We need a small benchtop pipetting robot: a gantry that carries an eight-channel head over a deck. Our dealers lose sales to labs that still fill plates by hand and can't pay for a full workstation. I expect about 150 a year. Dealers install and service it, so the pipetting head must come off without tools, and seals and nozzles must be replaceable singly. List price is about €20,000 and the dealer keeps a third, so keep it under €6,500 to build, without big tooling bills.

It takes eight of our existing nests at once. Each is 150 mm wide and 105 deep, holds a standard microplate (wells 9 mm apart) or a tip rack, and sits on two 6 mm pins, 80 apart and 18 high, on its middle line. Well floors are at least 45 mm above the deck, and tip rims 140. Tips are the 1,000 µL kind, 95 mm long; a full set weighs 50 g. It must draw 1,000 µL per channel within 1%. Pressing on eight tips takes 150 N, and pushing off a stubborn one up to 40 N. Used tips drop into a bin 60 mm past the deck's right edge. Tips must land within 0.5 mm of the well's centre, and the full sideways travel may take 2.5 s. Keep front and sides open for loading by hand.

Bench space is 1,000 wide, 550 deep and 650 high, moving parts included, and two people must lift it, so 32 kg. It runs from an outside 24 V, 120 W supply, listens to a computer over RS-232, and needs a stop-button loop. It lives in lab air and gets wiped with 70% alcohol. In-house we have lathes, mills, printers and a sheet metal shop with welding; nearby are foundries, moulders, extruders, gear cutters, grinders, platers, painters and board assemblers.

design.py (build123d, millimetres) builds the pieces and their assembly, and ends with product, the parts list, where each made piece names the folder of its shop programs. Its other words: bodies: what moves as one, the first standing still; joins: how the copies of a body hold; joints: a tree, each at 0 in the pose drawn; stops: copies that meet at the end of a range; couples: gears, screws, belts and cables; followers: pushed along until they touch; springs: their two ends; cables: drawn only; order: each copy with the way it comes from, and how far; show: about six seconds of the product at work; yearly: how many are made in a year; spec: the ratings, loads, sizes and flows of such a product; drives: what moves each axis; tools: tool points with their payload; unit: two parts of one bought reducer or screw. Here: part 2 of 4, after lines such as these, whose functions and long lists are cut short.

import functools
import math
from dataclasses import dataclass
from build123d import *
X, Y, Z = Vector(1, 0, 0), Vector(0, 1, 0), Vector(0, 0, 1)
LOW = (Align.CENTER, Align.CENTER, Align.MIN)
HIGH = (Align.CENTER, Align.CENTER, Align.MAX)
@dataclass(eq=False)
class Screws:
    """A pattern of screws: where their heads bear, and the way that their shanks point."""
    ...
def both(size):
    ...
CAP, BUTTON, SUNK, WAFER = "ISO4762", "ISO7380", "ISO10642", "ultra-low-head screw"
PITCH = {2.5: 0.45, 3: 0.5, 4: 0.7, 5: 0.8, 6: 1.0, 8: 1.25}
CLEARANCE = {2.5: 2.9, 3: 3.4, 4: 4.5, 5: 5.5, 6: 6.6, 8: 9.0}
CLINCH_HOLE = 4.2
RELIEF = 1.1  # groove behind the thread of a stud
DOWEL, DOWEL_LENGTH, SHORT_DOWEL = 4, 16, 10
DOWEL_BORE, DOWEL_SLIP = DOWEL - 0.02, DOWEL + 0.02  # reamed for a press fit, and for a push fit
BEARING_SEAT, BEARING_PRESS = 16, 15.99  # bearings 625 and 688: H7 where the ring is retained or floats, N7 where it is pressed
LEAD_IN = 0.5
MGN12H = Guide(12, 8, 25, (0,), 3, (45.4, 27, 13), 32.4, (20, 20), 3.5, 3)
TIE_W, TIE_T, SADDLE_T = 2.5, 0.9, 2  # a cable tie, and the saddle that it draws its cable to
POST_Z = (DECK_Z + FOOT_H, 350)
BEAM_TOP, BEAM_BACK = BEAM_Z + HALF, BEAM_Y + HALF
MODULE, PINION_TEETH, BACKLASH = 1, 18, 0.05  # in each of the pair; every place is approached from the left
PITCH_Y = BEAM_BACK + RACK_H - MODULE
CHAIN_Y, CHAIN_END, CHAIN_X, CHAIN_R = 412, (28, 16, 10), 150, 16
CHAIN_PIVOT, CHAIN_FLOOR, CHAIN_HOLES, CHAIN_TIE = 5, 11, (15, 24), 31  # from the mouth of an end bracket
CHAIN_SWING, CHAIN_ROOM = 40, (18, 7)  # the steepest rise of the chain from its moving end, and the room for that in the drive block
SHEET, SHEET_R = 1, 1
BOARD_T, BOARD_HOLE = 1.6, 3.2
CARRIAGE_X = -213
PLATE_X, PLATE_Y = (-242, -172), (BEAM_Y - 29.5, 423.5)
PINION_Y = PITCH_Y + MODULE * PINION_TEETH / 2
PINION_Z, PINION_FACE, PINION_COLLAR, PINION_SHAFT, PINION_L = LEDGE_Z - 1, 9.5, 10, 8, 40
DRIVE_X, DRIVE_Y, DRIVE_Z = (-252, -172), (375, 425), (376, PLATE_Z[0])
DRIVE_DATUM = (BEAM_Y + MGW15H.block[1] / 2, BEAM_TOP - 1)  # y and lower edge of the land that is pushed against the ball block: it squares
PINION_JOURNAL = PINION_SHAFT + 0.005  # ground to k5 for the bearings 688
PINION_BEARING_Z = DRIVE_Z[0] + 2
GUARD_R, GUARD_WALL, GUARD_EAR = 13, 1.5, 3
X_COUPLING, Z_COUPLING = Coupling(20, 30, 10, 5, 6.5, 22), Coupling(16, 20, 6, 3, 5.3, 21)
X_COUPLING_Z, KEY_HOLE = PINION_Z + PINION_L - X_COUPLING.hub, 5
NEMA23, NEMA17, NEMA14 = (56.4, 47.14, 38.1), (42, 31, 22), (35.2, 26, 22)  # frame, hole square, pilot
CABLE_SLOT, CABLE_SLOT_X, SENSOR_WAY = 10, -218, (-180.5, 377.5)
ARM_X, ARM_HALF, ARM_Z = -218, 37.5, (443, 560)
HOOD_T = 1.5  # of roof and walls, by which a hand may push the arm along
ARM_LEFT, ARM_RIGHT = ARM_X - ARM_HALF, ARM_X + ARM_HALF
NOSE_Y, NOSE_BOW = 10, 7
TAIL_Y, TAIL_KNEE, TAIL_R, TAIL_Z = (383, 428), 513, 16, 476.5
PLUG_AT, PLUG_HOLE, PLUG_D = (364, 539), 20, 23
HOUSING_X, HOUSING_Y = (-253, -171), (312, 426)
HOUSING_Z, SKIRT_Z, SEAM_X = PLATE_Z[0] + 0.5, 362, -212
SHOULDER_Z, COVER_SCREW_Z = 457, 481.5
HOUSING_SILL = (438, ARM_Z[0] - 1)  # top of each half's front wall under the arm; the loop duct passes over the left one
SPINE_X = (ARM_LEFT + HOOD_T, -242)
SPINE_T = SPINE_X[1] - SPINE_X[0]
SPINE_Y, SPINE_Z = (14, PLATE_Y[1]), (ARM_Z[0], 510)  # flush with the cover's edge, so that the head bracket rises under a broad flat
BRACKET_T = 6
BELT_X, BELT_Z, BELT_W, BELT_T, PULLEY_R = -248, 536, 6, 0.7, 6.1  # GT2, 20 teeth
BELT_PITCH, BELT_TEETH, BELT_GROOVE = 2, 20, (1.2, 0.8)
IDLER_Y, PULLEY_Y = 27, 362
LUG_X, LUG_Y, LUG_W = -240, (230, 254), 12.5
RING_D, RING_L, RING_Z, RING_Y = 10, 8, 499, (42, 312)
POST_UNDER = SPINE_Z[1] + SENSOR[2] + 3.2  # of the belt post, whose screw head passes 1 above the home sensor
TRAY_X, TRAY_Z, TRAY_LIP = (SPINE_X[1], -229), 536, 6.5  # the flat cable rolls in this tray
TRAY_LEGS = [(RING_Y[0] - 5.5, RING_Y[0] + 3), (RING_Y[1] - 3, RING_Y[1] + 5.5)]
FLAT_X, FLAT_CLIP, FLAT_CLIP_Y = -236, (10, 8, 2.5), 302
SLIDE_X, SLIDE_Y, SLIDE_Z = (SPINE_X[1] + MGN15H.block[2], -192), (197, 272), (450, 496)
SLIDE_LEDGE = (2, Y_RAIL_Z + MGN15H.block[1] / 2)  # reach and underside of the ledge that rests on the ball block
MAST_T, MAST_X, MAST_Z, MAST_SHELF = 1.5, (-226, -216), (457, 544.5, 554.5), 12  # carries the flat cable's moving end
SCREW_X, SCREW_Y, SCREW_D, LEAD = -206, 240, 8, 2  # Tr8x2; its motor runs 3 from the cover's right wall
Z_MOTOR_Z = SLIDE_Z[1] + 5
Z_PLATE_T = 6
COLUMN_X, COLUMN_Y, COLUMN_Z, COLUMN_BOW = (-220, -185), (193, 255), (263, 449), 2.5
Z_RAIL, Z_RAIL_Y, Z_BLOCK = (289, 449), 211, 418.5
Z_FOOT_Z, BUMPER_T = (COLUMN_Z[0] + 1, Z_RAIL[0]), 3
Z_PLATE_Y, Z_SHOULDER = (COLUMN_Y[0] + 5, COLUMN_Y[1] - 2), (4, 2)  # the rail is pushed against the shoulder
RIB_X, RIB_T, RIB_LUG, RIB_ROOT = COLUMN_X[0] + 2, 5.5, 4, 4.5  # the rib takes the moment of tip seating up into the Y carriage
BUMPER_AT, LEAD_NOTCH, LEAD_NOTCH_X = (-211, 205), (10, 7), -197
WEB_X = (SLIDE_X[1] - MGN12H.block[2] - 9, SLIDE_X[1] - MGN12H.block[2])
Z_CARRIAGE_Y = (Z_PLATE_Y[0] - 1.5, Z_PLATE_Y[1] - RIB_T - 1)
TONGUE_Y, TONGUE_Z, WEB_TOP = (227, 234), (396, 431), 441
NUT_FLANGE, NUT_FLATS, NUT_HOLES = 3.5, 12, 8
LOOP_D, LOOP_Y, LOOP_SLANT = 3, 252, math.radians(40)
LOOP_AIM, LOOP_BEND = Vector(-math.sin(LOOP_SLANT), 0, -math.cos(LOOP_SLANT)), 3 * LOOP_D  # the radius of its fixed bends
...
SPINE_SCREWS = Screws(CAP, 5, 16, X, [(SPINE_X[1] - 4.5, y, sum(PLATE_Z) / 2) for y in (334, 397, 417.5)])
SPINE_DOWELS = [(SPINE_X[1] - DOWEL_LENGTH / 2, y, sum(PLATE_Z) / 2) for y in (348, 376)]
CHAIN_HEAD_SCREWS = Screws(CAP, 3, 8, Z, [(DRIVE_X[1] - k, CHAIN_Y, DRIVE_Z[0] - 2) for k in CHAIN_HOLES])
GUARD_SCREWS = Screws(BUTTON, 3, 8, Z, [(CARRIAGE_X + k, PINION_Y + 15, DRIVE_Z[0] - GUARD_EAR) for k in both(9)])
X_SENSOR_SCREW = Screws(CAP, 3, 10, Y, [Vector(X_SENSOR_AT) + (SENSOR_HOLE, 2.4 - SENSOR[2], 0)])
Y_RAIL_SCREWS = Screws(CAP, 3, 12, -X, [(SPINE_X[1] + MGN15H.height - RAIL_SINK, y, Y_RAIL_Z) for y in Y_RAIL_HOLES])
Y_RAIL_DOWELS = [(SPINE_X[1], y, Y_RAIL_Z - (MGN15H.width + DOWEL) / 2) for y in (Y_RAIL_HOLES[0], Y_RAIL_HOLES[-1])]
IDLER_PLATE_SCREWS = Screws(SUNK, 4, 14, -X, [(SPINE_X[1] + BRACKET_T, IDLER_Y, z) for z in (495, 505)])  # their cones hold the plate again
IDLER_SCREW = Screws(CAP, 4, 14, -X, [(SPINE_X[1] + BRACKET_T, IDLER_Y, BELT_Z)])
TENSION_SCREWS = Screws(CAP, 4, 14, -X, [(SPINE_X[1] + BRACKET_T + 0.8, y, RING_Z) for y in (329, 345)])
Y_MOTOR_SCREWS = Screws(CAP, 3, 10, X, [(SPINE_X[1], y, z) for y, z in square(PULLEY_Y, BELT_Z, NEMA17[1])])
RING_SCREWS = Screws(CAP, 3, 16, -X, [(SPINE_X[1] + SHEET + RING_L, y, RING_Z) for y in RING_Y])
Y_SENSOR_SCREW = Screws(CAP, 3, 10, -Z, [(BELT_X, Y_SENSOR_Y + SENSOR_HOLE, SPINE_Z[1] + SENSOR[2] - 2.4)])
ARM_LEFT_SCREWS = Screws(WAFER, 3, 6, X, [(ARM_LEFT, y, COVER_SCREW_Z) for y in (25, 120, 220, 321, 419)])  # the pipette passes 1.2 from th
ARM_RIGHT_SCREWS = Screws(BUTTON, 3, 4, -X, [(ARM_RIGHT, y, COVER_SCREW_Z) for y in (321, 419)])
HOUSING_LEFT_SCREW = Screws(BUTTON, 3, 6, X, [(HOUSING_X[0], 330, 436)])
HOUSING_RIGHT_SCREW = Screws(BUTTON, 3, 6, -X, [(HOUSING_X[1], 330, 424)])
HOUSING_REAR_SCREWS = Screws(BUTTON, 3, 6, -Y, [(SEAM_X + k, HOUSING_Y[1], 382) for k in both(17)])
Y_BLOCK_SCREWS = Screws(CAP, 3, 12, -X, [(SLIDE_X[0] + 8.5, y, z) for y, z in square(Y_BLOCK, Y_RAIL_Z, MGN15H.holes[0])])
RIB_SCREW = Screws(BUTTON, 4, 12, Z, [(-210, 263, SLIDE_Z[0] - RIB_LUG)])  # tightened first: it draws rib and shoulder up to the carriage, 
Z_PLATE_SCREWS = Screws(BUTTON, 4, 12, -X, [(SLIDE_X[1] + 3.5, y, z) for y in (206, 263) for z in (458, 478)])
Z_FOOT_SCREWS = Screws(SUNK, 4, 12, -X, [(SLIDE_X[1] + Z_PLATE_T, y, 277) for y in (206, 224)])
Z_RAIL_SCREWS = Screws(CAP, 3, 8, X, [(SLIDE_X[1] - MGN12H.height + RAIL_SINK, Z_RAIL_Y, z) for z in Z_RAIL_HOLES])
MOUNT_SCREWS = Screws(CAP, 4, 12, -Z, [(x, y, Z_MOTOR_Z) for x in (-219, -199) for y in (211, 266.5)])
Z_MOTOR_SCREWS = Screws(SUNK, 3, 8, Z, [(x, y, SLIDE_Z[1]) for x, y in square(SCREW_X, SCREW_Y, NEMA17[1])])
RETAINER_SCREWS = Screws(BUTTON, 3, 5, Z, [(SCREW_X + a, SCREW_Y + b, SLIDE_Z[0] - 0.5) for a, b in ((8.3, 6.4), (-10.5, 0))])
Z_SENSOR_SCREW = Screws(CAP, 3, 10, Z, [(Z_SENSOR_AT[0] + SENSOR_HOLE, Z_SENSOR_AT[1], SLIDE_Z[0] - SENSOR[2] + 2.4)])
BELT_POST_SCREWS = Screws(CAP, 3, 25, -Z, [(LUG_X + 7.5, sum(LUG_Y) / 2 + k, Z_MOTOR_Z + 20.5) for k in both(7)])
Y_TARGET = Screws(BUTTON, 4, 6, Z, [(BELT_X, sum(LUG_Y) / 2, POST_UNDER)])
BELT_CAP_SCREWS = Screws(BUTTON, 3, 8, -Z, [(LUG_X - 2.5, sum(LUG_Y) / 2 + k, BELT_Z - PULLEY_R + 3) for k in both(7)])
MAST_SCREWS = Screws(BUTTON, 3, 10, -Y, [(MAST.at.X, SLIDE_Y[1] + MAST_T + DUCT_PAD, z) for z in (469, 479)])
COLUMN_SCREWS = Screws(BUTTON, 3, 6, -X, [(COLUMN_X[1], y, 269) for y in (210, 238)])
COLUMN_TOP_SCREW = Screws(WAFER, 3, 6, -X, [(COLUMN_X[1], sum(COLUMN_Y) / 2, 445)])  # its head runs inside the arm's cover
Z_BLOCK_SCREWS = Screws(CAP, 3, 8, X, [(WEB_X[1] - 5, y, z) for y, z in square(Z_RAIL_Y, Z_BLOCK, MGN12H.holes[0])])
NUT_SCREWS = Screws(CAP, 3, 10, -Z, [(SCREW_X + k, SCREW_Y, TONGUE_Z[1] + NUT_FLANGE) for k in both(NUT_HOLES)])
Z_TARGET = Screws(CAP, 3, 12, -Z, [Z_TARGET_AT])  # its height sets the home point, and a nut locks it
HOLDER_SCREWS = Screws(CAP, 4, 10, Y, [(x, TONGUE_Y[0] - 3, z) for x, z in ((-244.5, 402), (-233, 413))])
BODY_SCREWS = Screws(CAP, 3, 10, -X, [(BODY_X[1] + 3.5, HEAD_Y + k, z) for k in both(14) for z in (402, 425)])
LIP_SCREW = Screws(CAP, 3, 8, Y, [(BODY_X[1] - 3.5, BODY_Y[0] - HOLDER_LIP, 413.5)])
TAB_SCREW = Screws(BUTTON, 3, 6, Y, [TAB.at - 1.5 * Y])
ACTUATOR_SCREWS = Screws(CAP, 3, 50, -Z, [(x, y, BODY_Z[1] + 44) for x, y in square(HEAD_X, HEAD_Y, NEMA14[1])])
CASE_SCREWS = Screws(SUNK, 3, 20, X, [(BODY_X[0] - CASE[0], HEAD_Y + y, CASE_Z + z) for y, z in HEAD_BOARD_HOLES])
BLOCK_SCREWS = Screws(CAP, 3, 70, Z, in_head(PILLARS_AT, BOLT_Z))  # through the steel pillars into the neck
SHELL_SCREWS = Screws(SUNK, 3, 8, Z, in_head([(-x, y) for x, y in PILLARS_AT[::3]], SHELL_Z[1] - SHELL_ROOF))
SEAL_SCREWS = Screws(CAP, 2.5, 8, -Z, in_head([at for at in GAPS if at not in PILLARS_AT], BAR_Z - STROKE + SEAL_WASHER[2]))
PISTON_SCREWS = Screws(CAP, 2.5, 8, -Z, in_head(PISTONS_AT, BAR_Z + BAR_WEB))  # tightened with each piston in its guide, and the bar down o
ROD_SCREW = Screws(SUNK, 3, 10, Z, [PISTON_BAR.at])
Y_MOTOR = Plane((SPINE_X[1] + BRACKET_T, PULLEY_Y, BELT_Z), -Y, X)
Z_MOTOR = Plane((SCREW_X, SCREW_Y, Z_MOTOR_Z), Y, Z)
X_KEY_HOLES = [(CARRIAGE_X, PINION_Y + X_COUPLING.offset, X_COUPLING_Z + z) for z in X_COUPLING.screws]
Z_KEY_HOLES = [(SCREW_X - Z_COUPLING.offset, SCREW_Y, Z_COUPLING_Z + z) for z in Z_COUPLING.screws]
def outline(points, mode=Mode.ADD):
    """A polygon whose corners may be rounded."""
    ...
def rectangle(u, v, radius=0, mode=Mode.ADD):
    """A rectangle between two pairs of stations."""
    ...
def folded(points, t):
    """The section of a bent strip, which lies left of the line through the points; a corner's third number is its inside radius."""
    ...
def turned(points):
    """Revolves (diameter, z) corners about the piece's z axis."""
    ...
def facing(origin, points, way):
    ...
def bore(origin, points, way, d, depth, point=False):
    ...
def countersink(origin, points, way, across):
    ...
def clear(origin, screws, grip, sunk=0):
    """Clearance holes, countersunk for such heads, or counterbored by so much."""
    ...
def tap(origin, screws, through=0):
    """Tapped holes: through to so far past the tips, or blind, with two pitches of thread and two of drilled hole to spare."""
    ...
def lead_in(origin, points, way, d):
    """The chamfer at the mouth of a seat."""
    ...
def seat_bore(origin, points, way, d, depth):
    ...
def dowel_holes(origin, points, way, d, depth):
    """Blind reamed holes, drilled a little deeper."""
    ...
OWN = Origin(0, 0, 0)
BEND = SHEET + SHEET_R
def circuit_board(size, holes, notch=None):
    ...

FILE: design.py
def make_drive_block():
    height, floor = DRIVE_Z[1] - DRIVE_Z[0], X_COUPLING_Z - 2
    with BuildPart() as part:
        with BuildSketch(PLATE.top(DRIVE_Z[0])):
            rectangle(DRIVE_X, (DRIVE_DATUM[0], DRIVE_Y[1]), 2)
            with Locations((CABLE_SLOT_X, DRIVE_Y[1])):
                SlotOverall(2 * CABLE_SLOT + 2, CABLE_SLOT + 3, rotation=90, mode=Mode.SUBTRACT)
            with Locations((SENSOR_WAY[0], DRIVE_Y[0] - 2)):  # for the home sensor's lead
                Circle(6.5, mode=Mode.SUBTRACT)
        extrude(amount=height)
        with BuildSketch(PLATE.top(DRIVE_Z[0])):  # seat of the home sensor, under the land
            rectangle(DRIVE_X, (DRIVE_DATUM[0], DRIVE_Y[0]))
        extrude(amount=DRIVE_DATUM[1] - DRIVE_Z[0], mode=Mode.SUBTRACT)
        with BuildSketch(PLATE.top(DRIVE_Z[0])):  # room for the chain to rise
            with Locations((DRIVE_X[1], CHAIN_Y)):
                RectangleRounded(2 * CHAIN_FLOOR, CHAIN_ROOM[0], 3.5)
        extrude(amount=CHAIN_ROOM[1], mode=Mode.SUBTRACT)
        shaft = [(CARRIAGE_X, PINION_Y, DRIVE_Z[1])]
        bore(PLATE, shaft, -Z, 13, height)
        bore(PLATE, shaft, -Z, X_COUPLING.room, DRIVE_Z[1] - floor)
        seat_bore(PLATE, [(CARRIAGE_X, PINION_Y, floor)], -Z, BEARING_PRESS, floor - PINION_BEARING_Z)
        bore(PLATE, X_KEY_HOLES, X, KEY_HOLE, DRIVE_X[1] - CARRIAGE_X)
        clear(PLATE, DRIVE_SCREWS, height, height)
        for screws in (CHAIN_HEAD_SCREWS, GUARD_SCREWS, X_SENSOR_SCREW, HOUSING_REAR_SCREWS):
            tap(PLATE, screws)
        dowel_holes(PLATE, [Vector(p) + DOWEL_LENGTH * Z for p in DRIVE_DOWELS], -Z, DOWEL_SLIP, DOWEL_LENGTH + 1)
        lead_in(PLATE, [Vector(p) + DOWEL_LENGTH / 2 * Z for p in DRIVE_DOWELS], -Z, DOWEL_SLIP)
    return part.part


def make_pinion_guard():
    # A cup round the pinion, open toward the rack
    floor, mouth = PINION_Z - 1, PITCH_Y + MODULE + 0.6
    with BuildPart() as part:
        with BuildSketch(PLATE.top(DRIVE_Z[0])):
            with Locations([p[:2] for p in GUARD_SCREWS.points]):
                Circle(4)
            rectangle([p[0] for p in GUARD_SCREWS.points], (PINION_Y, GUARD_SCREWS.points[0][1] + 4))
        extrude(amount=-GUARD_EAR)
        axis = [(CARRIAGE_X, PINION_Y, DRIVE_Z[0])]
        with Locations(facing(PLATE, axis, -Z)):
            Cylinder(GUARD_R, DRIVE_Z[0] - floor + GUARD_WALL, align=LOW)
        bore(PLATE, axis, -Z, 2 * (GUARD_R - GUARD_WALL), DRIVE_Z[0] - floor)
        with BuildSketch(PLATE.side(CARRIAGE_X)):
            outline([(BEAM_BACK, DRIVE_Z[0]), (mouth, DRIVE_Z[0]), (mouth, floor), (DRIVE_Y[0], floor), (DRIVE_Y[0], POST_Z[1]), (BEAM_BACK, POST_Z[1])])
        extrude(amount=GUARD_R, both=True, mode=Mode.SUBTRACT)
        clear(PLATE, GUARD_SCREWS, GUARD_EAR)
    return part.part


def pinion_tooth_gap():
    """One involute gap, about the x axis."""
    pitch = MODULE * PINION_TEETH / 2
    base, root, tip = pitch * math.cos(math.radians(20)), pitch - 1.25 * MODULE, pitch + 1.2 * MODULE
    involute = lambda r: math.sqrt((r / base) ** 2 - 1) - math.acos(base / r)
    half = lambda r: (math.pi * MODULE / 4 + BACKLASH / 2) / pitch - involute(pitch) + involute(max(r, base))
    flank = lambda r, s: Vector(r * math.cos(half(r)), s * r * math.sin(half(r)))
    radii = [base + (tip - base) * (k / 5) ** 1.5 for k in range(6)]
    with BuildSketch() as gap:
        with BuildLine():
            for s in both(1):
                Line(flank(root, s), flank(base, s))
                Spline([flank(r, s) for r in radii])
            Line(flank(tip, 1), flank(tip, -1))
            Line(flank(root, 1), flank(root, -1))
        make_face()
    return gap.sketch


def make_pinion():
    tip, collar = MODULE * (PINION_TEETH + 2), PINION_BEARING_Z - PINION_Z
    gap = pinion_tooth_gap()
    with BuildPart() as part:
        turned([(0, 0), (tip, 0), (tip, PINION_FACE), (PINION_COLLAR, PINION_FACE), (PINION_COLLAR, collar), (PINION_JOURNAL, collar), (PINION_JOURNAL, PINION_L - 0.5), (PINION_SHAFT - 1, PINION_L), (0, PINION_L)])
        with BuildSketch():
            with PolarLocations(0, PINION_TEETH):
                add(gap)
        extrude(amount=PINION_FACE, mode=Mode.SUBTRACT)
    return part.part


# Arm
def make_spine():
    with BuildPart() as part:
        with BuildSketch(SPINE.side(SPINE_X[0])):
            outline([(SPINE_Y[0], SPINE_Z[0], 2), (PLATE_Y[0], SPINE_Z[0], 6.5), (PLATE_Y[0], HOUSING_Z, 2), (SPINE_Y[1], HOUSING_Z, 2), (SPINE_Y[1], SPINE_Z[1], 2), (SPINE_Y[0], SPINE_Z[1], 2)])
        extrude(amount=SPINE_T)
        with BuildSketch(SPINE.side(SPINE_X[0])):  # relief for the housing's left half
            rectangle((HOUSING_Y[0] - 6, SPINE_Y[1] + 10), (HOUSING_Z - 10, TAIL_Z), 6.5)
        extrude(amount=HOUSING_X[0] + SHEET - SPINE_X[0], mode=Mode.SUBTRACT)
        clear(SPINE, SPINE_SCREWS, SPINE_T, SPINE_T)
        for screws in (Y_RAIL_SCREWS, IDLER_PLATE_SCREWS, TENSION_SCREWS, RING_SCREWS):
            tap(SPINE, screws, through=SPINE_T)
        for screws in (ARM_LEFT_SCREWS, HOUSING_LEFT_SCREW, Y_SENSOR_SCREW):
            tap(SPINE, screws)
        seat_bore(SPINE, [Vector(p) + DOWEL_LENGTH / 2 * X for p in SPINE_DOWELS], -X, DOWEL_SLIP, SPINE_T)
        seat_bore(SPINE, Y_RAIL_DOWELS, -X, DOWEL_BORE, SPINE_T)
    return part.part


def make_y_motor_plate():
    reach = NEMA17[0] / 2
    front, step = RING_Y[1] + 7, TENSION_SCREWS.points[1][1] + 8
    with BuildPart() as part:
        with BuildSketch(MOTOR_PLATE.side(SPINE_X[1])):
            outline([(front, RING_Z - 8, 3), (step, RING_Z - 8, 3), (step, BELT_Z - reach - 3, 4.5), (PULLEY_Y + reach, BELT_Z - reach - 3, 3), (PULLEY_Y + reach, BELT_Z + reach, 5), (PULLEY_Y - reach - 1, BELT_Z + reach, 5), (front, SPINE_Z[1], 10)])
            with Locations([p[1:] for p in TENSION_SCREWS.points]):
                SlotCenterToCenter(3, CLEARANCE[4], mode=Mode.SUBTRACT)
            with Locations((PULLEY_Y, BELT_Z)):
                Circle(NEMA17[2] / 2 + 0.05, mode=Mode.SUBTRACT)
        extrude(amount=BRACKET_T)
        lead_in(MOTOR_PLATE, [Y_MOTOR.origin], -X, NEMA17[2] + 0.1)
        clear(MOTOR_PLATE, Y_MOTOR_SCREWS, BRACKET_T)
    return part.part


def make_idler_plate():
    with BuildPart() as part:
        with BuildSketch(IDLER_PLATE.side(SPINE_X[1])):
            outline([(IDLER_Y - 9, RING_Z - 10, 2), (IDLER_Y + 9, RING_Z - 10, 2), (IDLER_Y + 9, BELT_Z + 9, 8), (IDLER_Y - 9, BELT_Z + 9, 8)])
        extrude(amount=BRACKET_T)
        clear(IDLER_PLATE, IDLER_PLATE_SCREWS, BRACKET_T)
        clear(IDLER_PLATE, IDLER_SCREW, BRACKET_T)
    return part.part


def make_cable_tray():
    # Its legs are held on the spine under the stop rings
    inside, edge = TRAY_X[0] + SHEET, TRAY_X[0] + BEND
    with BuildPart() as part:
        with BuildSketch(TRAY.front(TRAY_LEGS[1][1])):
            folded([(edge, TRAY_Z), (TRAY_X[1], TRAY_Z, SHEET_R), (TRAY_X[1], TRAY_Z + TRAY_LIP)], SHEET)
        extrude(amount=TRAY_LEGS[1][1] - TRAY_LEGS[0][0])
        for front, back in TRAY_LEGS:
            with BuildSketch(TRAY.front(back)):
                folded([(inside, RING_Z - RING_D / 2), (inside, TRAY_Z, SHEET_R), (FLAT_X, TRAY_Z)], SHEET)
            extrude(amount=back - front)
        clear(TRAY, RING_SCREWS, RING_L + SHEET)
    return part.part


HOOD_BEND = HOOD_T + SHEET_R
NOSE_HALF = ARM_HALF - HOOD_BEND
NOSE_R = (NOSE_HALF ** 2 + NOSE_BOW ** 2) / (2 * NOSE_BOW)
NOSE_ANGLE = 2 * math.degrees(math.asin((ARM_HALF - HOOD_T) / NOSE_R))
TAIL_SLOPE = math.atan2(ARM_Z[1] - TAIL_KNEE, TAIL_Y[1] - TAIL_Y[0])
ARM_BACK = TAIL_Y[1] - SHEET


def arm_trim():
    """What is cut from both walls of the arm: the sloping tail, the step over the housing, and the hole for a plug."""
    eave = ARM_Z[1] - HOOD_BEND
    under = lambda y: ARM_Z[1] - (y - TAIL_Y[0]) * math.tan(TAIL_SLOPE) - SHEET / math.cos(TAIL_SLOPE)
    start, step = TAIL_Y[0] + (under(TAIL_Y[0]) - eave) / math.tan(TAIL_SLOPE), HOUSING_Y[0] - 0.5
    with BuildSketch(ARM.side(ARM_X)) as trim:
        outline([(TAIL_Y[0], ARM_Z[1] + 1), (TAIL_Y[0], eave), (start, eave), (ARM_BACK, under(ARM_BACK), TAIL_R), (ARM_BACK, TAIL_Z), (step, TAIL_Z, 4), (step, ARM_Z[0] - 1), (ARM_BACK + 5, ARM_Z[0] - 1), (ARM_BACK + 5, ARM_Z[1] + 1)])
        with Locations(PLUG_AT):
            Circle(PLUG_HOLE / 2)
    return trim.sketch


def make_arm_cover():
    # Roof and right wall; the channel is too deep for the brake, so the left wall is welded on
    trim = arm_trim()
    with BuildPart() as part:
        with BuildSketch(ARM.front(NOSE_Y)):
            folded([(ARM_RIGHT, ARM_Z[0]), (ARM_RIGHT, ARM_Z[1], SHEET_R), (ARM_LEFT, ARM_Z[1])], HOOD_T)
        extrude(amount=NOSE_Y - ARM_BACK)
        extrude(trim, amount=ARM_HALF, both=True, mode=Mode.SUBTRACT)
        with BuildSketch():
            with BuildLine():
                ThreePointArc((-NOSE_HALF, 0), (0, -NOSE_BOW), (NOSE_HALF, 0))
                Line((NOSE_HALF, 0), (-NOSE_HALF, 0))
            make_face()
        extrude(amount=-HOOD_T)
        clear(ARM, ARM_RIGHT_SCREWS, HOOD_T)
    return part.part


def make_arm_side():
    trim = arm_trim()
    with BuildPart() as part:
        with BuildSketch(ARM.side(ARM_LEFT)):
            rectangle((NOSE_Y, ARM_BACK), (ARM_Z[0], ARM_Z[1] - HOOD_T))
        extrude(amount=HOOD_T)
        extrude(trim, amount=-ARM_HALF, mode=Mode.SUBTRACT)
        clear(ARM, ARM_LEFT_SCREWS, HOOD_T)
    return part.part


NOSE_H, NOSE_NOTCH = ARM_Z[1] - HOOD_T - ARM_Z[0], 1.2


def make_arm_nose():
    """A rolled panel about the z axis, notched for the cover's bend."""
    notch = math.degrees(NOSE_NOTCH / NOSE_R)
    with BuildPart() as part:
        for height, angle in ((NOSE_H - NOSE_NOTCH, NOSE_ANGLE), (NOSE_H, NOSE_ANGLE - notch)):
            with BuildSketch(Plane.XZ.rotated((0, 0, -90 - NOSE_ANGLE / 2))):
                rectangle((NOSE_R - SHEET, NOSE_R), (0, height))
            revolve(axis=Axis.Z, revolution_arc=angle)
    return part.part


def make_arm_tail():
    drop = SHEET * math.sin(TAIL_SLOPE)
    with BuildPart() as part:
        with BuildSketch(TAIL.side(ARM_X)):
            folded([(TAIL_Y[1], TAIL_Z), (TAIL_Y[1], TAIL_KNEE, TAIL_R), (TAIL_Y[0] + drop, ARM_Z[1] - drop * math.tan(TAIL_SLOPE))], SHEET)
        extrude(amount=ARM_HALF, both=True)
    return part.part


def housing_half(s, top):
    """The side, front and back of the left (-1) or right (1) half, cut out for beam, buffer and arm."""
    wall, seam = HOUSING_X[s > 0], SEAM_X + s * 0.1
    with BuildPart() as part:
        with BuildSketch(HOUSING.top(SKIRT_Z)):
            folded([(seam, HOUSING_Y[0]), (wall, HOUSING_Y[0], SHEET_R), (wall, HOUSING_Y[1], SHEET_R), (seam, HOUSING_Y[1])][::s], SHEET)
        extrude(amount=top - SKIRT_Z)
        skirt = HOUSING_Y[1] - 5
        with BuildSketch(HOUSING.side(SEAM_X)):
            outline([(HOUSING_Y[0], SKIRT_Z), (skirt, SKIRT_Z), (skirt, BEAM_TOP + 4, 2), (DRIVE_Y[0] + 1, BEAM_TOP + 4), (DRIVE_Y[0] + 1, HOUSING_Z, 2), (HOUSING_Y[0], HOUSING_Z)])
        extrude(amount=s * 50, mode=Mode.SUBTRACT)
        with BuildSketch(HOUSING.front(HOUSING_Y[0] + BEND)):
            rectangle((SEAM_X, ARM_RIGHT - HOOD_T - SHEET if s > 0 else wall), (HOUSING_SILL[s > 0], top))
        extrude(amount=BEND, mode=Mode.SUBTRACT)
        clear(HOUSING, HOUSING_RIGHT_SCREW if s > 0 else HOUSING_LEFT_SCREW, SHEET)
        clear(HOUSING, HOUSING_REAR_SCREWS, SHEET)
    return part.part


def make_left_housing():
    return housing_half(-1, TAIL_Z - 0.5)


def make_right_housing():
    wall, neck, top = HOUSING_X[1], ARM_RIGHT - HOOD_T, TAIL_Z - 0.5
    crook, eave = SHOULDER_Z + wall - neck, SHOULDER_Z - 2
    half = housing_half(1, top)
    with BuildPart() as part:
        add(half)
        with BuildSketch(HOUSING.front(HOUSING_Y[1])):
            outline([(wall, eave), (wall - BEND, eave), (wall - BEND, SHOULDER_Z + BEND), (neck, crook), (neck, top), (wall, top)])
        extrude(amount=HOUSING_Y[1] - HOUSING_Y[0], mode=Mode.SUBTRACT)
        with BuildSketch(HOUSING.front(HOUSING_Y[1] - BEND)):
            folded([(wall, eave), (wall, SHOULDER_Z, SHEET_R), (neck, crook, SHEET_R), (neck, COVER_SCREW_Z + 5.5)], SHEET)
        extrude(amount=HOUSING_Y[1] - HOUSING_Y[0] - 2 * BEND)
        bore(HOUSING, ARM_RIGHT_SCREWS.points, -X, CLINCH_HOLE, 4)
    return part.part


# Y carriage and column
def make_y_carriage():
    height, ledge = SLIDE_Z[1] - SLIDE_Z[0], SLIDE_X[0] - SLIDE_LEDGE[0]
    with BuildPart() as part:
        with BuildSketch(SLIDE.top(SLIDE_Z[0])):
            rectangle((ledge, SLIDE_X[1]), SLIDE_Y, 2)
        extrude(amount=height)
        with BuildSketch(SLIDE.top(SLIDE_Z[0])):  # seat of the ball block
            rectangle((ledge, SLIDE_X[0]), SLIDE_Y)
        extrude(amount=SLIDE_LEDGE[1] - SLIDE_Z[0], mode=Mode.SUBTRACT)
        bore(SLIDE, [(SCREW_X, SCREW_Y, SLIDE_Z[0])], Z, 13, height)
        seat_bore(SLIDE, [(SCREW_X, SCREW_Y, SLIDE_Z[0])], Z, BEARING_SEAT, 10)
        bore(SLIDE, [(SCREW_X, SCREW_Y, SLIDE_Z[1])], -Z, Z_COUPLING.room, height - 17)  # it opens wide into the two upper counterbores, and leaves no skin there
        bore(SLIDE, Z_KEY_HOLES, Y, KEY_HOLE, SLIDE_Y[1] - SCREW_Y)
        clear(SLIDE, Y_BLOCK_SCREWS, 9, 26)
        for screws in (Z_PLATE_SCREWS, RIB_SCREW, MOUNT_SCREWS, MAST_SCREWS, RETAINER_SCREWS, Z_SENSOR_SCREW):
            tap(SLIDE, screws)
    return part.part

def make_cable_mast():
    # It reaches over the tray, and holds the flat cable's upper run level
    (foot, arm, top), back, tip = MAST_Z, SLIDE_Y[1] + MAST_T, FLAT_X - FLAT_CLIP[0] / 2
    with BuildPart() as part:
        with BuildSketch(MAST.side(tip)):
            folded([(back, foot), (back, top, MAST_T), (back - MAST_SHELF, top)], MAST_T)
        extrude(amount=MAST_X[1] - tip)
        with BuildSketch(MAST.front(back)):
            outline([(tip, foot), (MAST_X[0], foot), (MAST_X[0], arm, 1.5), (tip, arm)])
        extrude(amount=MAST_T, mode=Mode.SUBTRACT)
        clear(MAST, MAST_SCREWS, DUCT_PAD + MAST_T)
    return part.part


def saddle(origin, wall, at):
    """A rib from a wall that faces backward to the loop's cable, with an eye for the tie at this point of the cable."""
    top = at.Y - LOOP_D / 2
    with BuildSketch(origin.side(at.X)) as rib:
        rectangle((wall, top), [at.Z + k for k in both(TIE_W + 1)])
        rectangle((top - SADDLE_T - TIE_T - 0.4, top - SADDLE_T), [at.Z + k for k in both(TIE_W / 2 + 0.25)], mode=Mode.SUBTRACT)
    extrude(rib.sketch, amount=LOOP_D / 2, both=True)


LOOP_TIES = [DUCT.at + (TIE_W + 0.5) * Z, Vector(PLUG_X, LOOP_Y, CASE_TIE_Z)]
FUSE_AT = Vector(MAST.at.X, DUCT_Y, FUSE_Z)


def make_loop_duct():
    # On the mast's back: a clip for the fuse, a saddle for the tie, and a tube that leads the cable forward under the Y carriage; the cable is threaded before its plug is fitted
    face, back = SLIDE_Y[1] + MAST_T, SLIDE_Y[1] + MAST_T + DUCT_PAD
    (waist, grip), foot = FUSE_WAIST, DUCT_Z[0] + LOOP_BEND + 0.5
    with BuildLine() as way:
        FilletPolyline([Vector(p) - DUCT.at for p in (DUCT.at, (DUCT_X, DUCT_Y, DUCT_Z[0]), (DUCT_X, LOOP_Y, DUCT_Z[0]), DUCT_MOUTH)], radius=LOOP_BEND)
    with BuildPart() as part:
        with BuildSketch():
            Circle(DUCT_BORE / 2 + DUCT_WALL)
            Circle(DUCT_BORE / 2, mode=Mode.SUBTRACT)
        sweep(path=way.line)
        mouth = part.faces().filter_by(GeomType.PLANE).sort_by(Axis.Z)[0]
        fillet(mouth.inner_wires()[0].edges(), 0.6)
        with BuildSketch(DUCT.front(back)):
            rectangle(MAST_X, (foot, FUSE_Z + grip / 2))
        extrude(amount=DUCT_PAD)
        with BuildSketch(DUCT.top(foot)):
            rectangle([DUCT_X + k for k in both(DUCT_BORE / 2 + 0.5)], (face, DUCT_Y))
            with Locations((DUCT_X, DUCT_Y)):
                Circle(DUCT_BORE / 2 + DUCT_WALL / 2, mode=Mode.SUBTRACT)
        extrude(amount=DUCT_Z[1] - foot)
        saddle(DUCT, back, LOOP_TIES[0])
        with BuildSketch(DUCT.top(FUSE_Z)):
            with Locations((FUSE_AT.X, FUSE_AT.Y)):
                Circle(waist / 2 + DUCT_WALL)
                Circle(waist / 2, mode=Mode.SUBTRACT)
            outline([(FUSE_AT.X + s * u, FUSE_AT.Y + v) for s in both(1) for u, v in [(waist / 2 - 0.4, 0), (waist / 2 - 0.4, 2.2), (waist / 2 + 2, 5), (waist / 2 + 2, waist)][::s]], Mode.SUBTRACT)
        extrude(amount=grip / 2, both=True)
        clear(DUCT, MAST_SCREWS, DUCT_PAD)
    return part.part


def make_z_motor_plate():
    left, right = (SCREW_X + k for k in both(NEMA17[0] / 2))
    with BuildPart() as part:
        with BuildSketch(SLIDE.top(SLIDE_Z[1])):
            outline([(left, SLIDE_Y[0] + 8, 2), (right, SLIDE_Y[0] + 8, 2), (right, SLIDE_Y[1], 2), (left, SLIDE_Y[1], 2), (left, LUG_Y[1], 3.5), (LUG_X, LUG_Y[1], 1), (LUG_X, LUG_Y[0], 1), (left, LUG_Y[0], 3.5)])
            with Locations((SCREW_X, SCREW_Y)):
                Circle(NEMA17[2] / 2 + 0.05, mode=Mode.SUBTRACT)
        extrude(amount=Z_MOTOR_Z - SLIDE_Z[1])
        lead_in(SLIDE, [Z_MOTOR.origin], -Z, NEMA17[2] + 0.1)
        clear(SLIDE, MOUNT_SCREWS, 5)
        clear(SLIDE, Z_MOTOR_SCREWS, 5)
        tap(SLIDE, BELT_POST_SCREWS, through=1)
    return part.part


def make_belt_post():
    top, tip = BELT_POST.at.Z, BELT_X - 4.5
    with BuildPart() as part:
        with BuildSketch(BELT_POST.front(LUG_Y[1])):
            outline([(LUG_X, Z_MOTOR_Z), (LUG_X + LUG_W, Z_MOTOR_Z), (LUG_X + LUG_W, top), (tip, top), (tip, POST_UNDER), (LUG_X, POST_UNDER, 4.5)])
        extrude(amount=LUG_Y[1] - LUG_Y[0])
        clear(BELT_POST, BELT_POST_SCREWS, 21, 10)
        tap(BELT_POST, BELT_CAP_SCREWS)
        tap(BELT_POST, Y_TARGET, through=3)
    return part.part


BELT_GROOVES_Y, BELT_GROOVE_X = [sum(LUG_Y) / 2 + k * BELT_PITCH for k in range(-5, 6)], (BELT_X - 6, BELT_X + BELT_W / 2)


def make_belt_cap():
    # Holds the belt's lower run on the post, with its teeth in the grooves
    seat, tip, heel = BELT_POST.at.Z, BELT_X - 4.5, LUG_X + 3.5
    with BuildPart() as part:
        with BuildSketch(BELT_POST.front(LUG_Y[1])):
            outline([(tip, seat + BELT_T), (LUG_X + 0.5, seat + BELT_T), (LUG_X + 0.5, seat), (heel, seat), (heel, seat + BELT_T + 3), (tip, seat + BELT_T + 3)])
        extrude(amount=LUG_Y[1] - LUG_Y[0])
        with BuildSketch(BELT_POST.top(seat + BELT_T)):
            with Locations([(sum(BELT_GROOVE_X) / 2, y) for y in BELT_GROOVES_Y]):
                SlotCenterToCenter(BELT_GROOVE_X[1] - BELT_GROOVE_X[0], BELT_GROOVE[0])
        extrude(amount=BELT_GROOVE[1], mode=Mode.SUBTRACT)
        clear(BELT_POST, BELT_CAP_SCREWS, 4)
    return part.part


def make_z_plate():
    """An angle in section. Its rib and the rail's shoulder butt under the Y carriage."""
    (front, back), face, under = Z_PLATE_Y, SLIDE_X[1], SLIDE_Z[0]
    knee, rail = [(back, under - RIB_LUG, RIB_ROOT), (SLIDE_Y[1] - 1, under - RIB_LUG, 1)], Z_RAIL_Y + MGN12H.width / 2
    with BuildPart() as part:
        with BuildSketch(Z_PLATE.side(face)):
            outline([(front, Z_FOOT_Z[0], 1), (back, Z_FOOT_Z[0], 1), *knee, (SLIDE_Y[1] - 1, SLIDE_Z[1] - 8, 3), (front, SLIDE_Z[1] - 8, 3)])
        extrude(amount=Z_PLATE_T)
        with BuildSketch(Z_PLATE.side(face)):
            outline([(back - RIB_T, Z_FOOT_Z[1] + 1), (back, Z_FOOT_Z[1] + 1), *knee, (SLIDE_Y[1] - 1, under), (back - RIB_T, under)])
        extrude(amount=RIB_X - face)
        with BuildSketch(Z_PLATE.side(face)):
            rectangle((rail, rail + Z_SHOULDER[0]), (Z_FOOT_Z[1] + 1, under))
        extrude(amount=-Z_SHOULDER[1])
        with BuildSketch(Z_PLATE.side(face)):  # for the home sensor's lead
            rectangle((back - RIB_T, SLIDE_Y[1]), (under - LEAD_NOTCH[1], under))
        extrude(amount=-LEAD_NOTCH[0], mode=Mode.SUBTRACT)
        clear(Z_PLATE, Z_PLATE_SCREWS, Z_PLATE_T, Z_PLATE_T)
        clear(Z_PLATE, Z_FOOT_SCREWS, Z_PLATE_T)
        clear(Z_PLATE, RIB_SCREW, RIB_LUG)
        tap(Z_PLATE, Z_RAIL_SCREWS, through=2)
        tap(Z_PLATE, COLUMN_SCREWS, through=3)
        tap(Z_PLATE, COLUMN_TOP_SCREW, through=3)
    return part.part


def make_z_foot():
    with BuildPart() as part:
        with BuildSketch(Z_FOOT.top(Z_FOOT_Z[0])):
            rectangle((RIB_X, SLIDE_X[1]), Z_PLATE_Y, 2)
        extrude(amount=Z_FOOT_Z[1] - Z_FOOT_Z[0])
        seat_bore(OWN, [(0, 0, 0)], -Z, BEARING_SEAT, 6)  # the bearing floats
        bore(OWN, [(0, 0, 0)], -Z, 13, 8)
        tap(Z_FOOT, Z_FOOT_SCREWS)
    return part.part


COLUMN_CORNER = COLUMN_Y[0] + COLUMN_BOW


def make_column_cover():
    left, right = COLUMN_X[0] + SHEET, COLUMN_X[1]
    with BuildPart() as part:
        with BuildSketch(COLUMN.top(COLUMN_Z[0])):
            folded([(left, COLUMN_CORNER), ((left + right) / 2, COLUMN_Y[0] - 1.5, 55), (right, COLUMN_CORNER, SHEET_R), (right, COLUMN_Y[1], SHEET_R), (left, COLUMN_Y[1])], SHEET)
        extrude(amount=COLUMN_Z[1] - COLUMN_Z[0])
        with BuildSketch(COLUMN.side(left)):  # the back is cut down for the rib's lug and the home sensor's lead
            rectangle((Z_PLATE_Y[1] - 3, COLUMN_Y[1] + 5), (SLIDE_Z[0] - LEAD_NOTCH[1], SLIDE_Z[1]), 2)
        extrude(amount=right - left, mode=Mode.SUBTRACT)
        clear(COLUMN, COLUMN_SCREWS, SHEET)
        clear(COLUMN, COLUMN_TOP_SCREW, SHEET)
    return part.part


def make_column_side():
    slot = (TONGUE_Y[0] - 1.5, TONGUE_Y[1] + 1.5)
    with BuildPart() as part:
        with BuildSketch(COLUMN.side(COLUMN_X[0])):
            rectangle((COLUMN_CORNER, COLUMN_Y[1]), COLUMN_Z)
            rectangle(slot, (Z_FOOT_Z[1], COLUMN_Z[1] + 5), 2, Mode.SUBTRACT)
            rectangle((Z_SENSOR_AT[1] - 10, SCREW_Y + 5), (COLUMN_Z[1] - 12, COLUMN_Z[1] + 5), 2, Mode.SUBTRACT)  # no steel before the home sensor, and room for the bearing's retainer
        extrude(amount=SHEET)
    return part.part


# Pipette
def make_z_carriage():
    (front, back), neck = Z_CARRIAGE_Y, Z_RAIL_Y + MGN12H.block[1] / 2  # the step is pushed against the ball block's edge, which levels the row of cones
    tip, right = BODY_X[1] + HOLDER_T, SLIDE_X[1] - 0.5  # the tip butts on the head bracket, and takes the moment of tip seating
    with BuildPart() as part:
        with BuildSketch(Z_CARRIAGE.top(TONGUE_Z[0])):
            outline([(WEB_X[0], front, 1), (WEB_X[1], front), (WEB_X[1], neck), (right, neck), (right, back, 3), (SCREW_X - NUT_HOLES - 3, back, 3), (SCREW_X - NUT_HOLES - 3, TONGUE_Y[1]), (tip, TONGUE_Y[1]), (tip, TONGUE_Y[0]), (WEB_X[0], TONGUE_Y[0])])
        extrude(amount=TONGUE_Z[1] - TONGUE_Z[0])
        with BuildSketch(Z_CARRIAGE.top(TONGUE_Z[1])):
            outline([(WEB_X[0], front, 1), (WEB_X[1], front), (WEB_X[1], neck), (WEB_X[0], neck)])
        extrude(amount=WEB_TOP - TONGUE_Z[1])
        seat_bore(Z_CARRIAGE, [(SCREW_X, SCREW_Y, TONGUE_Z[1])], -Z, 10.3, TONGUE_Z[1] - TONGUE_Z[0])
        clear(Z_CARRIAGE, Z_BLOCK_SCREWS, 5, 4)
        tap(Z_CARRIAGE, NUT_SCREWS)
        tap(Z_CARRIAGE, Z_TARGET)
        tap(Z_CARRIAGE, HOLDER_SCREWS, through=1)
    return part.part


def make_head_bracket():
    face, outer, leg, front = BODY_X[1], BODY_X[1] + HOLDER_T, TONGUE_Y[0] - HOLDER_T, BODY_Y[0] - HOLDER_LIP
    with BuildPart() as part:
        with BuildSketch(HOLDER.top(TONGUE_Z[0])):
            outline([(face - 7, front, 1), (outer, front, 1), (outer, leg), (COLUMN_X[0] - 3, leg, 1), (COLUMN_X[0] - 3, TONGUE_Y[0]), (outer, TONGUE_Y[0]), (outer, BODY_Y[1], 1), (face, BODY_Y[1]), (face, BODY_Y[0]), (face - 7, BODY_Y[0])])
        extrude(amount=TONGUE_Z[1] - TONGUE_Z[0])
        clear(HOLDER, HOLDER_SCREWS, 3, 4)
        clear(HOLDER, BODY_SCREWS, 3.5, 3.5)
        clear(HOLDER, LIP_SCREW, HOLDER_LIP)
        bore(HOLDER, [(x, front, z) for x, z in LIP_HOLES], Y, 3, 3)
        tap(HOLDER, TAB_SCREW, through=3)
    return part.part


def make_bracket_plate():
    with BuildPart() as part:
        with BuildSketch(Plane.XZ):
            rectangle(both(5), (-8, TONGUE_Z[1] - TAB.at.Z), 1.5)
        extrude(amount=1.5)
        clear(TAB, TAB_SCREW, 1.5)
    return part.part


def make_drive_body():
    height = BODY_Z[1] - BODY_Z[0]
    with BuildPart() as part:
        Box(*BODY, height, align=LOW)
        bore(OWN, [(0, 0, 0)], Z, BODY_BORE, height)
        seat_bore(OWN, [(0, 0, 0)], Z, SPIGOT_D, SPIGOT_H + 1)
        seat_bore(OWN, [(0, 0, height)], -Z, NEMA14[2] + 0.1, 2.5)
        with BuildSketch(DRIVE_BODY.front(HEAD_Y)):  # window on the plunger
            with Locations((HEAD_X, WINDOW_Z)):
                SlotOverall(*WINDOW, rotation=90)
        extrude(amount=BODY[1] / 2, mode=Mode.SUBTRACT)
        bore(DRIVE_BODY, [(HEAD_X, BODY_Y[1], LOCK_Z)], -Y, 4, BODY[1] / 2)
        seat_bore(DRIVE_BODY, [(BODY_X[1], HEAD_Y, LOCK_Z)], -X, DOWEL_BORE, BODY[0] / 2)
        for screws in (ACTUATOR_SCREWS, BODY_SCREWS, LIP_SCREW, CASE_SCREWS):
            tap(DRIVE_BODY, screws)
    return part.part


def make_motor_cap():
    with BuildPart() as part:
        with BuildSketch():
            RectangleRounded(*BODY, 2)
        extrude(amount=CAP_H)
        with BuildSketch():  # room for the encoder
            Circle(12)
        extrude(amount=CAP_H - 4, mode=Mode.SUBTRACT)
        with BuildSketch():  # and for its lead, behind the board case
            rectangle((-BODY[0], 0), both(4.5))
        extrude(amount=CAP_SLOT, mode=Mode.SUBTRACT)
        clear(MOTOR_CAP, ACTUATOR_SCREWS, CAP_H, CAP_H)
    return part.part


def make_board_case():
    deep, wide, high = CASE
    with BuildPart() as part:
        with BuildSketch(Plane.YZ):
            RectangleRounded(wide, high, 2)
        extrude(amount=-deep)
        with BuildSketch(Plane.YZ):
            RectangleRounded(wide - 2 * CASE_WALL, high - 2 * CASE_WALL, 0.6)
        extrude(amount=CASE_WALL - deep, mode=Mode.SUBTRACT)
        with BuildSketch(Plane.YZ.offset(-deep)):
            with Locations(HEAD_BOARD_HOLES):
                Circle(4.2)
        extrude(amount=deep - CASE_GAP - BOARD_T)
        clear(BOARD_CASE, CASE_SCREWS, deep)
        with BuildSketch(BOARD_CASE.top(CASE_Z + high / 2)):  # cable way in the roof, over the bus plug
            with Locations((BODY_X[0], LOOP_Y - 2 * LOOP_BEND)):
                SlotCenterToCenter(2 * (BODY_X[0] - PLUG_X), DUCT_BORE)
        extrude(amount=-CASE_WALL, mode=Mode.SUBTRACT)
        back, (across, long) = HEAD_Y + wide / 2, CHEEKS
        top, throat = CASE_TIE_Z - TIE_W, LOOP_D / 2 + 0.2
        saddle(BOARD_CASE, back, LOOP_TIES[1])
        with BuildSketch(BOARD_CASE.front(back)):
            rectangle([PLUG_X + k for k in both(across / 2)], (top - long, top), 1)
        extrude(amount=back - LOOP_Y - LOOP_D / 2)
        with BuildSketch(BOARD_CASE.front(LOOP_Y + LOOP_D / 2)):  # the cheeks keep the loop's bend off the tie
            outline([(PLUG_X + s * p[0], *p[1:]) for s in both(1) for p in [(throat, top), (throat, top - 0.4 * long, 8 * LOOP_D), (LOOP_D, top - long)][::s]])
        extrude(amount=LOOP_D, mode=Mode.SUBTRACT)
    return part.part


def make_head_board():
    return circuit_board(HEAD_BOARD, HEAD_BOARD_HOLES, HEAD_BOARD_NOTCH)


THUMB_SEAT_AT = (HEAD_X - THUMB_DRAW[0], HEAD_Y + SPIGOT_D / 2, LOCK_Z - THUMB_DRAW[1])
LOCK_NOTCH = [(SPIGOT_D / 2, LOCK_Z), (0, LOCK_Z), (0, BODY_Z[0] + SPIGOT_H + DOWEL)]  # x and z of the pin's way in the spigot's front
LOCK_LEAD = [(0, LOCK_Z + LOCK_RAMP[1]), (LOCK_RAMP[0], LOCK_Z)]


def make_head_neck():
    height = BODY_Z[0] - SHELL_Z[1]
    with BuildPart() as part:
        with BuildSketch():
            RectangleRounded(*NECK, 3)
        extrude(amount=height)
        with Locations((0, 0, height)):
            Cylinder((SPIGOT_D - SPIGOT_PLAY) / 2, SPIGOT_H, align=LOW)
        chamfer(part.edges().group_by(Axis.Z)[-1], 1)
        bore(OWN, [(0, 0, 0)], Z, CLAW_BORE, height + SPIGOT_H)
        seat_bore(OWN, [(0, 0, 0)], Z, BUSH[1], BUSH[2])
        seat_bore(OWN, [(x, y, 0) for x, y in PILLARS_AT], Z, PILLAR_D, PILLAR_SOCKET)
        with BuildSketch(HEAD_NECK.front(HEAD_Y - LOCK_FLOOR)):  # the notch, and the start of the groove with its ramp
            for ends in (*zip(LOCK_NOTCH, LOCK_NOTCH[1:]), LOCK_LEAD):
                start, end = (Vector(HEAD_X + x, z) for x, z in ends)
                SlotCenterPoint((start + end) / 2, end, LOCK_GROOVE)
        extrude(amount=SPIGOT_D / 2 - LOCK_FLOOR, mode=Mode.SUBTRACT)
        with Locations(Plane((0, 0, LOCK_Z - SHELL_Z[1]), Z, X - Y).offset(LOCK_FLOOR)):  # its middle
            Box(LOCK_GROOVE, SPIGOT_D, SPIGOT_D, align=LOW, mode=Mode.SUBTRACT)
        with BuildSketch(HEAD_NECK.side(HEAD_X + LOCK_FLOOR)):  # its end, which stops the head square
            SlotCenterPoint((HEAD_Y - SPIGOT_D / 4, LOCK_Z), (HEAD_Y - LOCK_END, LOCK_Z), LOCK_GROOVE)
        extrude(amount=SPIGOT_D / 2 - LOCK_FLOOR, mode=Mode.SUBTRACT)
        countersink(HEAD_NECK, [THUMB_SEAT_AT], -Y, 2 * THUMB_SEAT)
        tap(HEAD_NECK, BLOCK_SCREWS)
        tap(HEAD_NECK, SHELL_SCREWS)
    return part.part


def make_head_shell():
    """A cover only: it hangs on the neck, and the pillars pass through its roof."""
    height = SHELL_Z[1] - SHELL_Z[0]
    with BuildPart() as part:
        with BuildSketch():
            RectangleRounded(*SHELL, SHELL_R)
        extrude(amount=height)
        fillet(part.edges().group_by(Axis.Z)[-1], 2.5)
        with BuildSketch(Plane.XY.offset(height)):  # seat of the neck
            RectangleRounded(*NECK, 3)
        extrude(amount=-3)
        with BuildSketch():
            RectangleRounded(SHELL[0] - 2 * SHELL_WALL, SHELL[1] - 2 * SHELL_WALL, SHELL_R - SHELL_WALL)
        extrude(amount=height - SHELL_ROOF, mode=Mode.SUBTRACT)
        bore(HEAD, BLOCK_SCREWS.points, Z, PILLAR_D + 2 * SHELL_GAP, height)
        bore(OWN, [(0, 0, 0)], Z, BUSH[0] + 1, height)
        clear(HEAD, SHELL_SCREWS, SHELL_ROOF)
    return part.part


def block_outline():
    gap = SHELL_WALL + SHELL_GAP
    with BuildSketch() as shape:
        RectangleRounded(SHELL[0] - 2 * gap, SHELL[1] - 2 * gap, SHELL_R - gap)
    return shape.sketch


def make_cylinder_block():
    """Eight bores, each with its gland above and a cone's thread below, whose drilled hole opens into the bore's floor."""
    height, d = BLOCK_Z[1] - BLOCK_Z[0], CONE_STUD[0]
    tops, cones = [(x, y, height) for x, y in PISTONS_AT], [(0, y, 0) for y in CHANNELS]
    with BuildPart() as part:
        extrude(block_outline(), amount=height)
        bore(OWN, tops, -Z, BORE, BLOCK_Z[1] - BORE_FLOOR)
        bore(OWN, tops, -Z, *GLAND)
        bore(OWN, cones, Z, *CONE_GLAND)
        bore(OWN, cones, Z, d, CONE_THREAD[0])
        bore(OWN, cones, Z, d - PITCH[d], CONE_THREAD[1], point=True)
        bore(BLOCK, in_head(EJECTORS_AT, SPRING_Z), Z, SPRING_POCKET, height)
        bore(BLOCK, in_head(EJECTORS_AT, SPRING_Z), -Z, EJECTOR_D + 0.1, height)
        bore(BLOCK, in_head(PILLARS_AT, BLOCK_Z[1]), -Z, PILLAR_D, PILLAR_SOCKET)
        bore(BLOCK, BLOCK_SCREWS.points, -Z, BOLT_ROOM, height)
        clear(BLOCK, BLOCK_SCREWS, height)
        tap(BLOCK, SEAL_SCREWS)
    return part.part


def make_seal_plate():
    """It holds the eight O-rings down, and guides the pistons on plastic."""
    with BuildPart() as part:
        extrude(block_outline(), amount=SEAL_PLATE_T)
        for places, d in ((PISTONS_AT, GUIDE_D), (PILLARS_AT, PILLAR_D), (EJECTORS_AT, SPRING_POCKET)):
            bore(OWN, [(x, y, 0) for x, y in places], Z, d, SEAL_PLATE_T)
        clear(SEAL_PLATE, SEAL_SCREWS, SEAL_WASHER[2] + SEAL_PLATE_T)
    return part.part


PILOT_D, PILOT_Z = BAR_PILOT - PILOT_PLAY, (PILLAR_SOCKET + SEAL_PLATE_T - PILOT_NIP, PILLAR_SOCKET + SEAL_PLATE_T + PILOT_H)


def make_pillar():
    d, (under, top) = PILLAR_D - PILLAR_PLAY, PILOT_Z
    collar = [(d, under), (PILOT_D, under), (PILOT_D, top - 1), (d, top)]
    with BuildPart() as part:
        turned([(PILLAR_BORE, 0), (d - 0.6, 0), (d, 0.3), *collar, (d, PILLAR_L - 0.3), (d - 0.6, PILLAR_L), (PILLAR_BORE, PILLAR_L)])
    return part.part


def stud(d, length):
    """The corners of a threaded stud from z = 0 downward, with its relief and chamfer."""
    root = round(d - 1.3 * PITCH[d], 1)
    return [(root, 0), (root, -RELIEF), (d, -RELIEF), (d, (d - root) / 2 - length), (root, -length), (0, -length)]


def driver_slot(top):
    with Locations((0, 0, top)):
        Box(DRIVER_SLOT[0], 2 * CONE[0], DRIVER_SLOT[1], align=HIGH, mode=Mode.SUBTRACT)


CONE_CORNERS = [(d, BLOCK_Z[0] - z) for d, z in ((CONE_NOSE, NOZZLE_Z), (CONE[1], CONE_Z[1]), (CONE[0], CONE_Z[0]), (CONE[0], BLOCK_Z[0]))]


def make_tip_cone():
    """Screwed in singly, with z = 0 at its shoulder and its nose toward +z."""
    nose = CONE_CORNERS[0][1]
    with BuildPart() as part:
        turned([(0, nose), *CONE_CORNERS, *stud(*CONE_STUD)])
        Hole(AIRWAY / 2)
        driver_slot(nose)
    return part.part


PISTON_D = GUIDE_D - PISTON_PLAY


def make_piston():
    """Ground and polished; it runs through its fixed seal."""
    with BuildPart() as part:
        turned([(0, -PISTON_L), (PISTON_D - 2 * PISTON_LEAD[0], -PISTON_L), (PISTON_D, PISTON_LEAD[1] - PISTON_L), (PISTON_D, -0.3), (PISTON_D - 0.6, 0), (0, 0)])
        tap(OWN, Screws(CAP, PISTON_SCREWS.d, PISTON_SCREWS.length, -Z, [(0, 0, BAR_WEB)]))
    return part.part


def make_piston_bar():
    with BuildPart() as part:
        with BuildSketch():
            RectangleRounded(*BAR[:2], 1.5)
            for at in GAPS:
                with Locations(at):
                    Circle((BAR_PILOT if at in PILLARS_AT else BAR_NOTCH) / 2, mode=Mode.SUBTRACT)
        extrude(amount=BAR[2])
        with BuildSketch(Plane.XY.offset(BAR[2])):  # centres and clocks the push rod
            RectangleRounded(BUSH[0], BAR_KEY[0], 1.5)
        extrude(amount=-BAR_KEY[1], mode=Mode.SUBTRACT)
        clear(PISTON_BAR, PISTON_SCREWS, BAR_WEB, BAR[2])
        clear(PISTON_BAR, ROD_SCREW, BAR[2])
    return part.part


PUSH_D, KEY_H = BUSH[0] - PUSH_PLAY, BAR_KEY[1] + 0.3
HAMMER_NECK, HAMMER_D = (width - 0.6 for width in CLAW_TEE)


def make_push_rod():
    """Its hammer head passes the claw's slot, and locks with a quarter turn of the whole head."""
    under, shoulder = PUSH_L - TEE_HEAD, PUSH_L - TEE_HEAD - TEE_NECK
    with BuildPart() as part:
        turned([(0, 0), (PUSH_D, 0), (PUSH_D, shoulder - LEAD_IN), (PUSH_D - 2 * LEAD_IN, shoulder), (HAMMER_NECK, shoulder), (HAMMER_NECK, under), (HAMMER_D, under), (HAMMER_D, PUSH_L - 0.2), (HAMMER_D - 0.4, PUSH_L), (0, PUSH_L)])
        with Locations([(k, 0, PUSH_L) for k in both(HAMMER_FLATS / 2 + PUSH_D / 2)]):
            Box(PUSH_D, PUSH_D, TEE_HEAD, align=HIGH, mode=Mode.SUBTRACT)
        with Locations([(0, k) for k in both(KEY_FLATS / 2 + PUSH_D / 2)]):
            Box(PUSH_D, PUSH_D, KEY_H, align=LOW, mode=Mode.SUBTRACT)
        tap(PUSH_ROD, ROD_SCREW)
    return part.part


def make_plunger_claw():
    with BuildPart() as part:
        turned([(0, 0), (CLAW_D - 1, 0), (CLAW_D, 0.5), (CLAW_D, CLAW_H), (0, CLAW_H)])
        with BuildSketch(Plane.YZ):
            rectangle(both(CLAW_TEE[0] / 2), (0, TEE_LIP))
            rectangle(both(CLAW_TEE[1] / 2), (TEE_LIP, TEE_LIP + TEE_ROOM))
        extrude(amount=CLAW_D / 2, both=True, mode=Mode.SUBTRACT)
        bore(OWN, [(0, 0, CLAW_H)], -Z, 4, CLAW_H - TEE_LIP - TEE_ROOM)
    return part.part


def make_ejector_rod():
    top, (head, high) = EJECTOR_TOP - EJECTOR_SEAT, EJECTOR_HEAD
    with BuildPart() as part:
        turned([(0, top), (head - 0.4, top), (head, top - 0.2), (head, top - high), (EJECTOR_D, top - high), (EJECTOR_D, 0), *stud(*EJECTOR_STUD)])
        driver_slot(top)
    return part.part


def make_ejector_spring():
    with BuildPart() as part:
        Cylinder(SPRING_D / 2, SPRING_L, align=LOW)
        Hole(SPRING_D / 2 - SPRING_WIRE)
    return part.part


COLLAR_H, COLLAR_POCKET = SHELL_Z[0] - COLLAR_Z, SHELL_Z[0] - EJECTOR_SEAT
STRIP_STEPS = [(-CHANNELS[k - 1] - CHANNELS[k], k * STRIP_STEP) for k in (1, 2, 3)]  # length and depth; the deepest face still passes the end of its cone


def make_ejector_collar():
    with BuildPart() as part:
        with BuildSketch():
            RectangleRounded(*SHELL, SHELL_R)
        extrude(amount=-COLLAR_H)
        chamfer(part.edges().group_by(Axis.Z)[0], 1)
        with BuildSketch():
            RectangleRounded(SHELL[0] - 2 * COLLAR_WALL, SHELL[1] - 2 * COLLAR_WALL, SHELL_R - COLLAR_WALL)
        extrude(amount=-COLLAR_POCKET, mode=Mode.SUBTRACT)
        bore(OWN, [(0, y, 0) for y in CHANNELS], -Z, CONE[0] + 0.3, COLLAR_H)
        for length, depth in STRIP_STEPS:
            with BuildSketch(Plane.XY.offset(-COLLAR_H)):
                RectangleRounded(STRIP_W, length, 3.5)
            extrude(amount=depth, mode=Mode.SUBTRACT)
        bore(OWN, [(x, y, 0) for x, y in PILLARS_AT], -Z, BOLT_ROOM, COLLAR_H)  # the block's screws go in through these
        bore(OWN, [(x, y, 0) for x, y in EJECTORS_AT], -Z, EJECTOR_STUD[0], COLLAR_H)
    return part.part


# Standard parts
HEADS = {CAP: {2.5: (4.5, 2.5, 2), 3: (5.5, 3, 2.5), 4: (7, 4, 3), 5: (8.5, 5, 4), 6: (10, 6, 5)},
         BUTTON: {3: (5.7, 1.65, 2), 4: (7.6, 2.2, 2.5), 5: (9.5, 2.75, 3), 8: (14, 4.4, 5)},
         SUNK: {3: (6.72, 1.86, 2), 4: (8.96, 2.48, 2.5), 5: (11.2, 3.1, 3)},
         WAFER: {3: (6, 0.8, 2)}}  # across, high, key


@functools.cache
def make_screw(norm, d, length):
    across, high, key = HEADS[norm][d]
    tip = [(d, 0.12 * d - length), (0.76 * d, -length), (0, -length)]
    top = 0 if norm == SUNK else high
    with BuildPart() as part:
        if norm in (CAP, WAFER):
            turned([(0, high), (0.9 * across, high), (across, 0.9 * high), (across, 0), (d, 0), *tip])
        elif norm == BUTTON:
            turned([(0, high), (0.4 * across, high), (0.75 * across, 0.72 * high), (across, 0.15 * high), (across, 0), (d, 0), *tip])
        else:
            turned([(0, 0), (across, 0), (d, -high), *tip])
        with BuildSketch(Plane.XY.offset(top)):
            RegularPolygon(key / 2, 6, major_radius=False)
        extrude(amount=-1.2 if norm == WAFER else -0.55 * high, mode=Mode.SUBTRACT)
    return part.part


def ring(inside, outside, height, z=0):
    with BuildPart() as part:
        turned([(inside, z), (outside, z), (outside, z + height), (inside, z + height)])
    return part.part


def stepped(points):
    with BuildPart() as part:
        turned(points)
    return part.part

def make_nut(d, across, height):
    with BuildPart() as part:
        with BuildSketch():
            RegularPolygon(across / 2, 6, major_radius=False)
        extrude(amount=height)
        turned_away = [(across, 0), (2 * across, 0), (2 * across, height), (across, height), (1.3 * across, height - 0.9), (1.3 * across, 0.9)]
        with BuildSketch(Plane.XZ):
            outline([(u / 2, v) for u, v in turned_away])
        revolve(axis=Axis.Z, mode=Mode.SUBTRACT)
        Hole(d / 2)
    return part.part


def make_nylon_nut():
    nut = make_nut(5, 8, 4.7)
    with BuildPart() as part:
        add(nut)
        turned([(0, 4), (7.5, 4), (7.5, 4.7), (6.4, 6.2), (0, 6.2)])
        Hole(2.5)
    return part.part


def make_dowel(d, length):
    return stepped([(0, 0), (0.8 * d, 0), (d, 0.1 * d), (d, length - 0.1 * d), (0.8 * d, length), (0, length)])


def make_clinch_nut():
    return stepped([(3, -0.9), (CLINCH_HOLE, -0.9), (CLINCH_HOLE, 0), (6.3, 0), (6.3, 1.5), (3, 1.5)])


def make_set_screw():
    with BuildPart() as part:
        turned([(0, 0), (3, 0), (3, -3.64), (2.3, -4), (0, -4)])
        with BuildSketch():
            RegularPolygon(0.75, 6, major_radius=False)
        extrude(amount=-1.5, mode=Mode.SUBTRACT)
    return part.part


def make_thumb_screw():
    return stepped([(0, -THUMB_L), (4 - 2 * THUMB_POINT, -THUMB_L), (4, THUMB_POINT - THUMB_L), (4, 0), (15, 0), (16, 0.5), (16, 3), (15, 3.5), (0, 3.5)])


def make_o_ring(inside, cord):
    with BuildPart() as part:
        Torus((inside + cord) / 2, cord / 2)
    return part.part
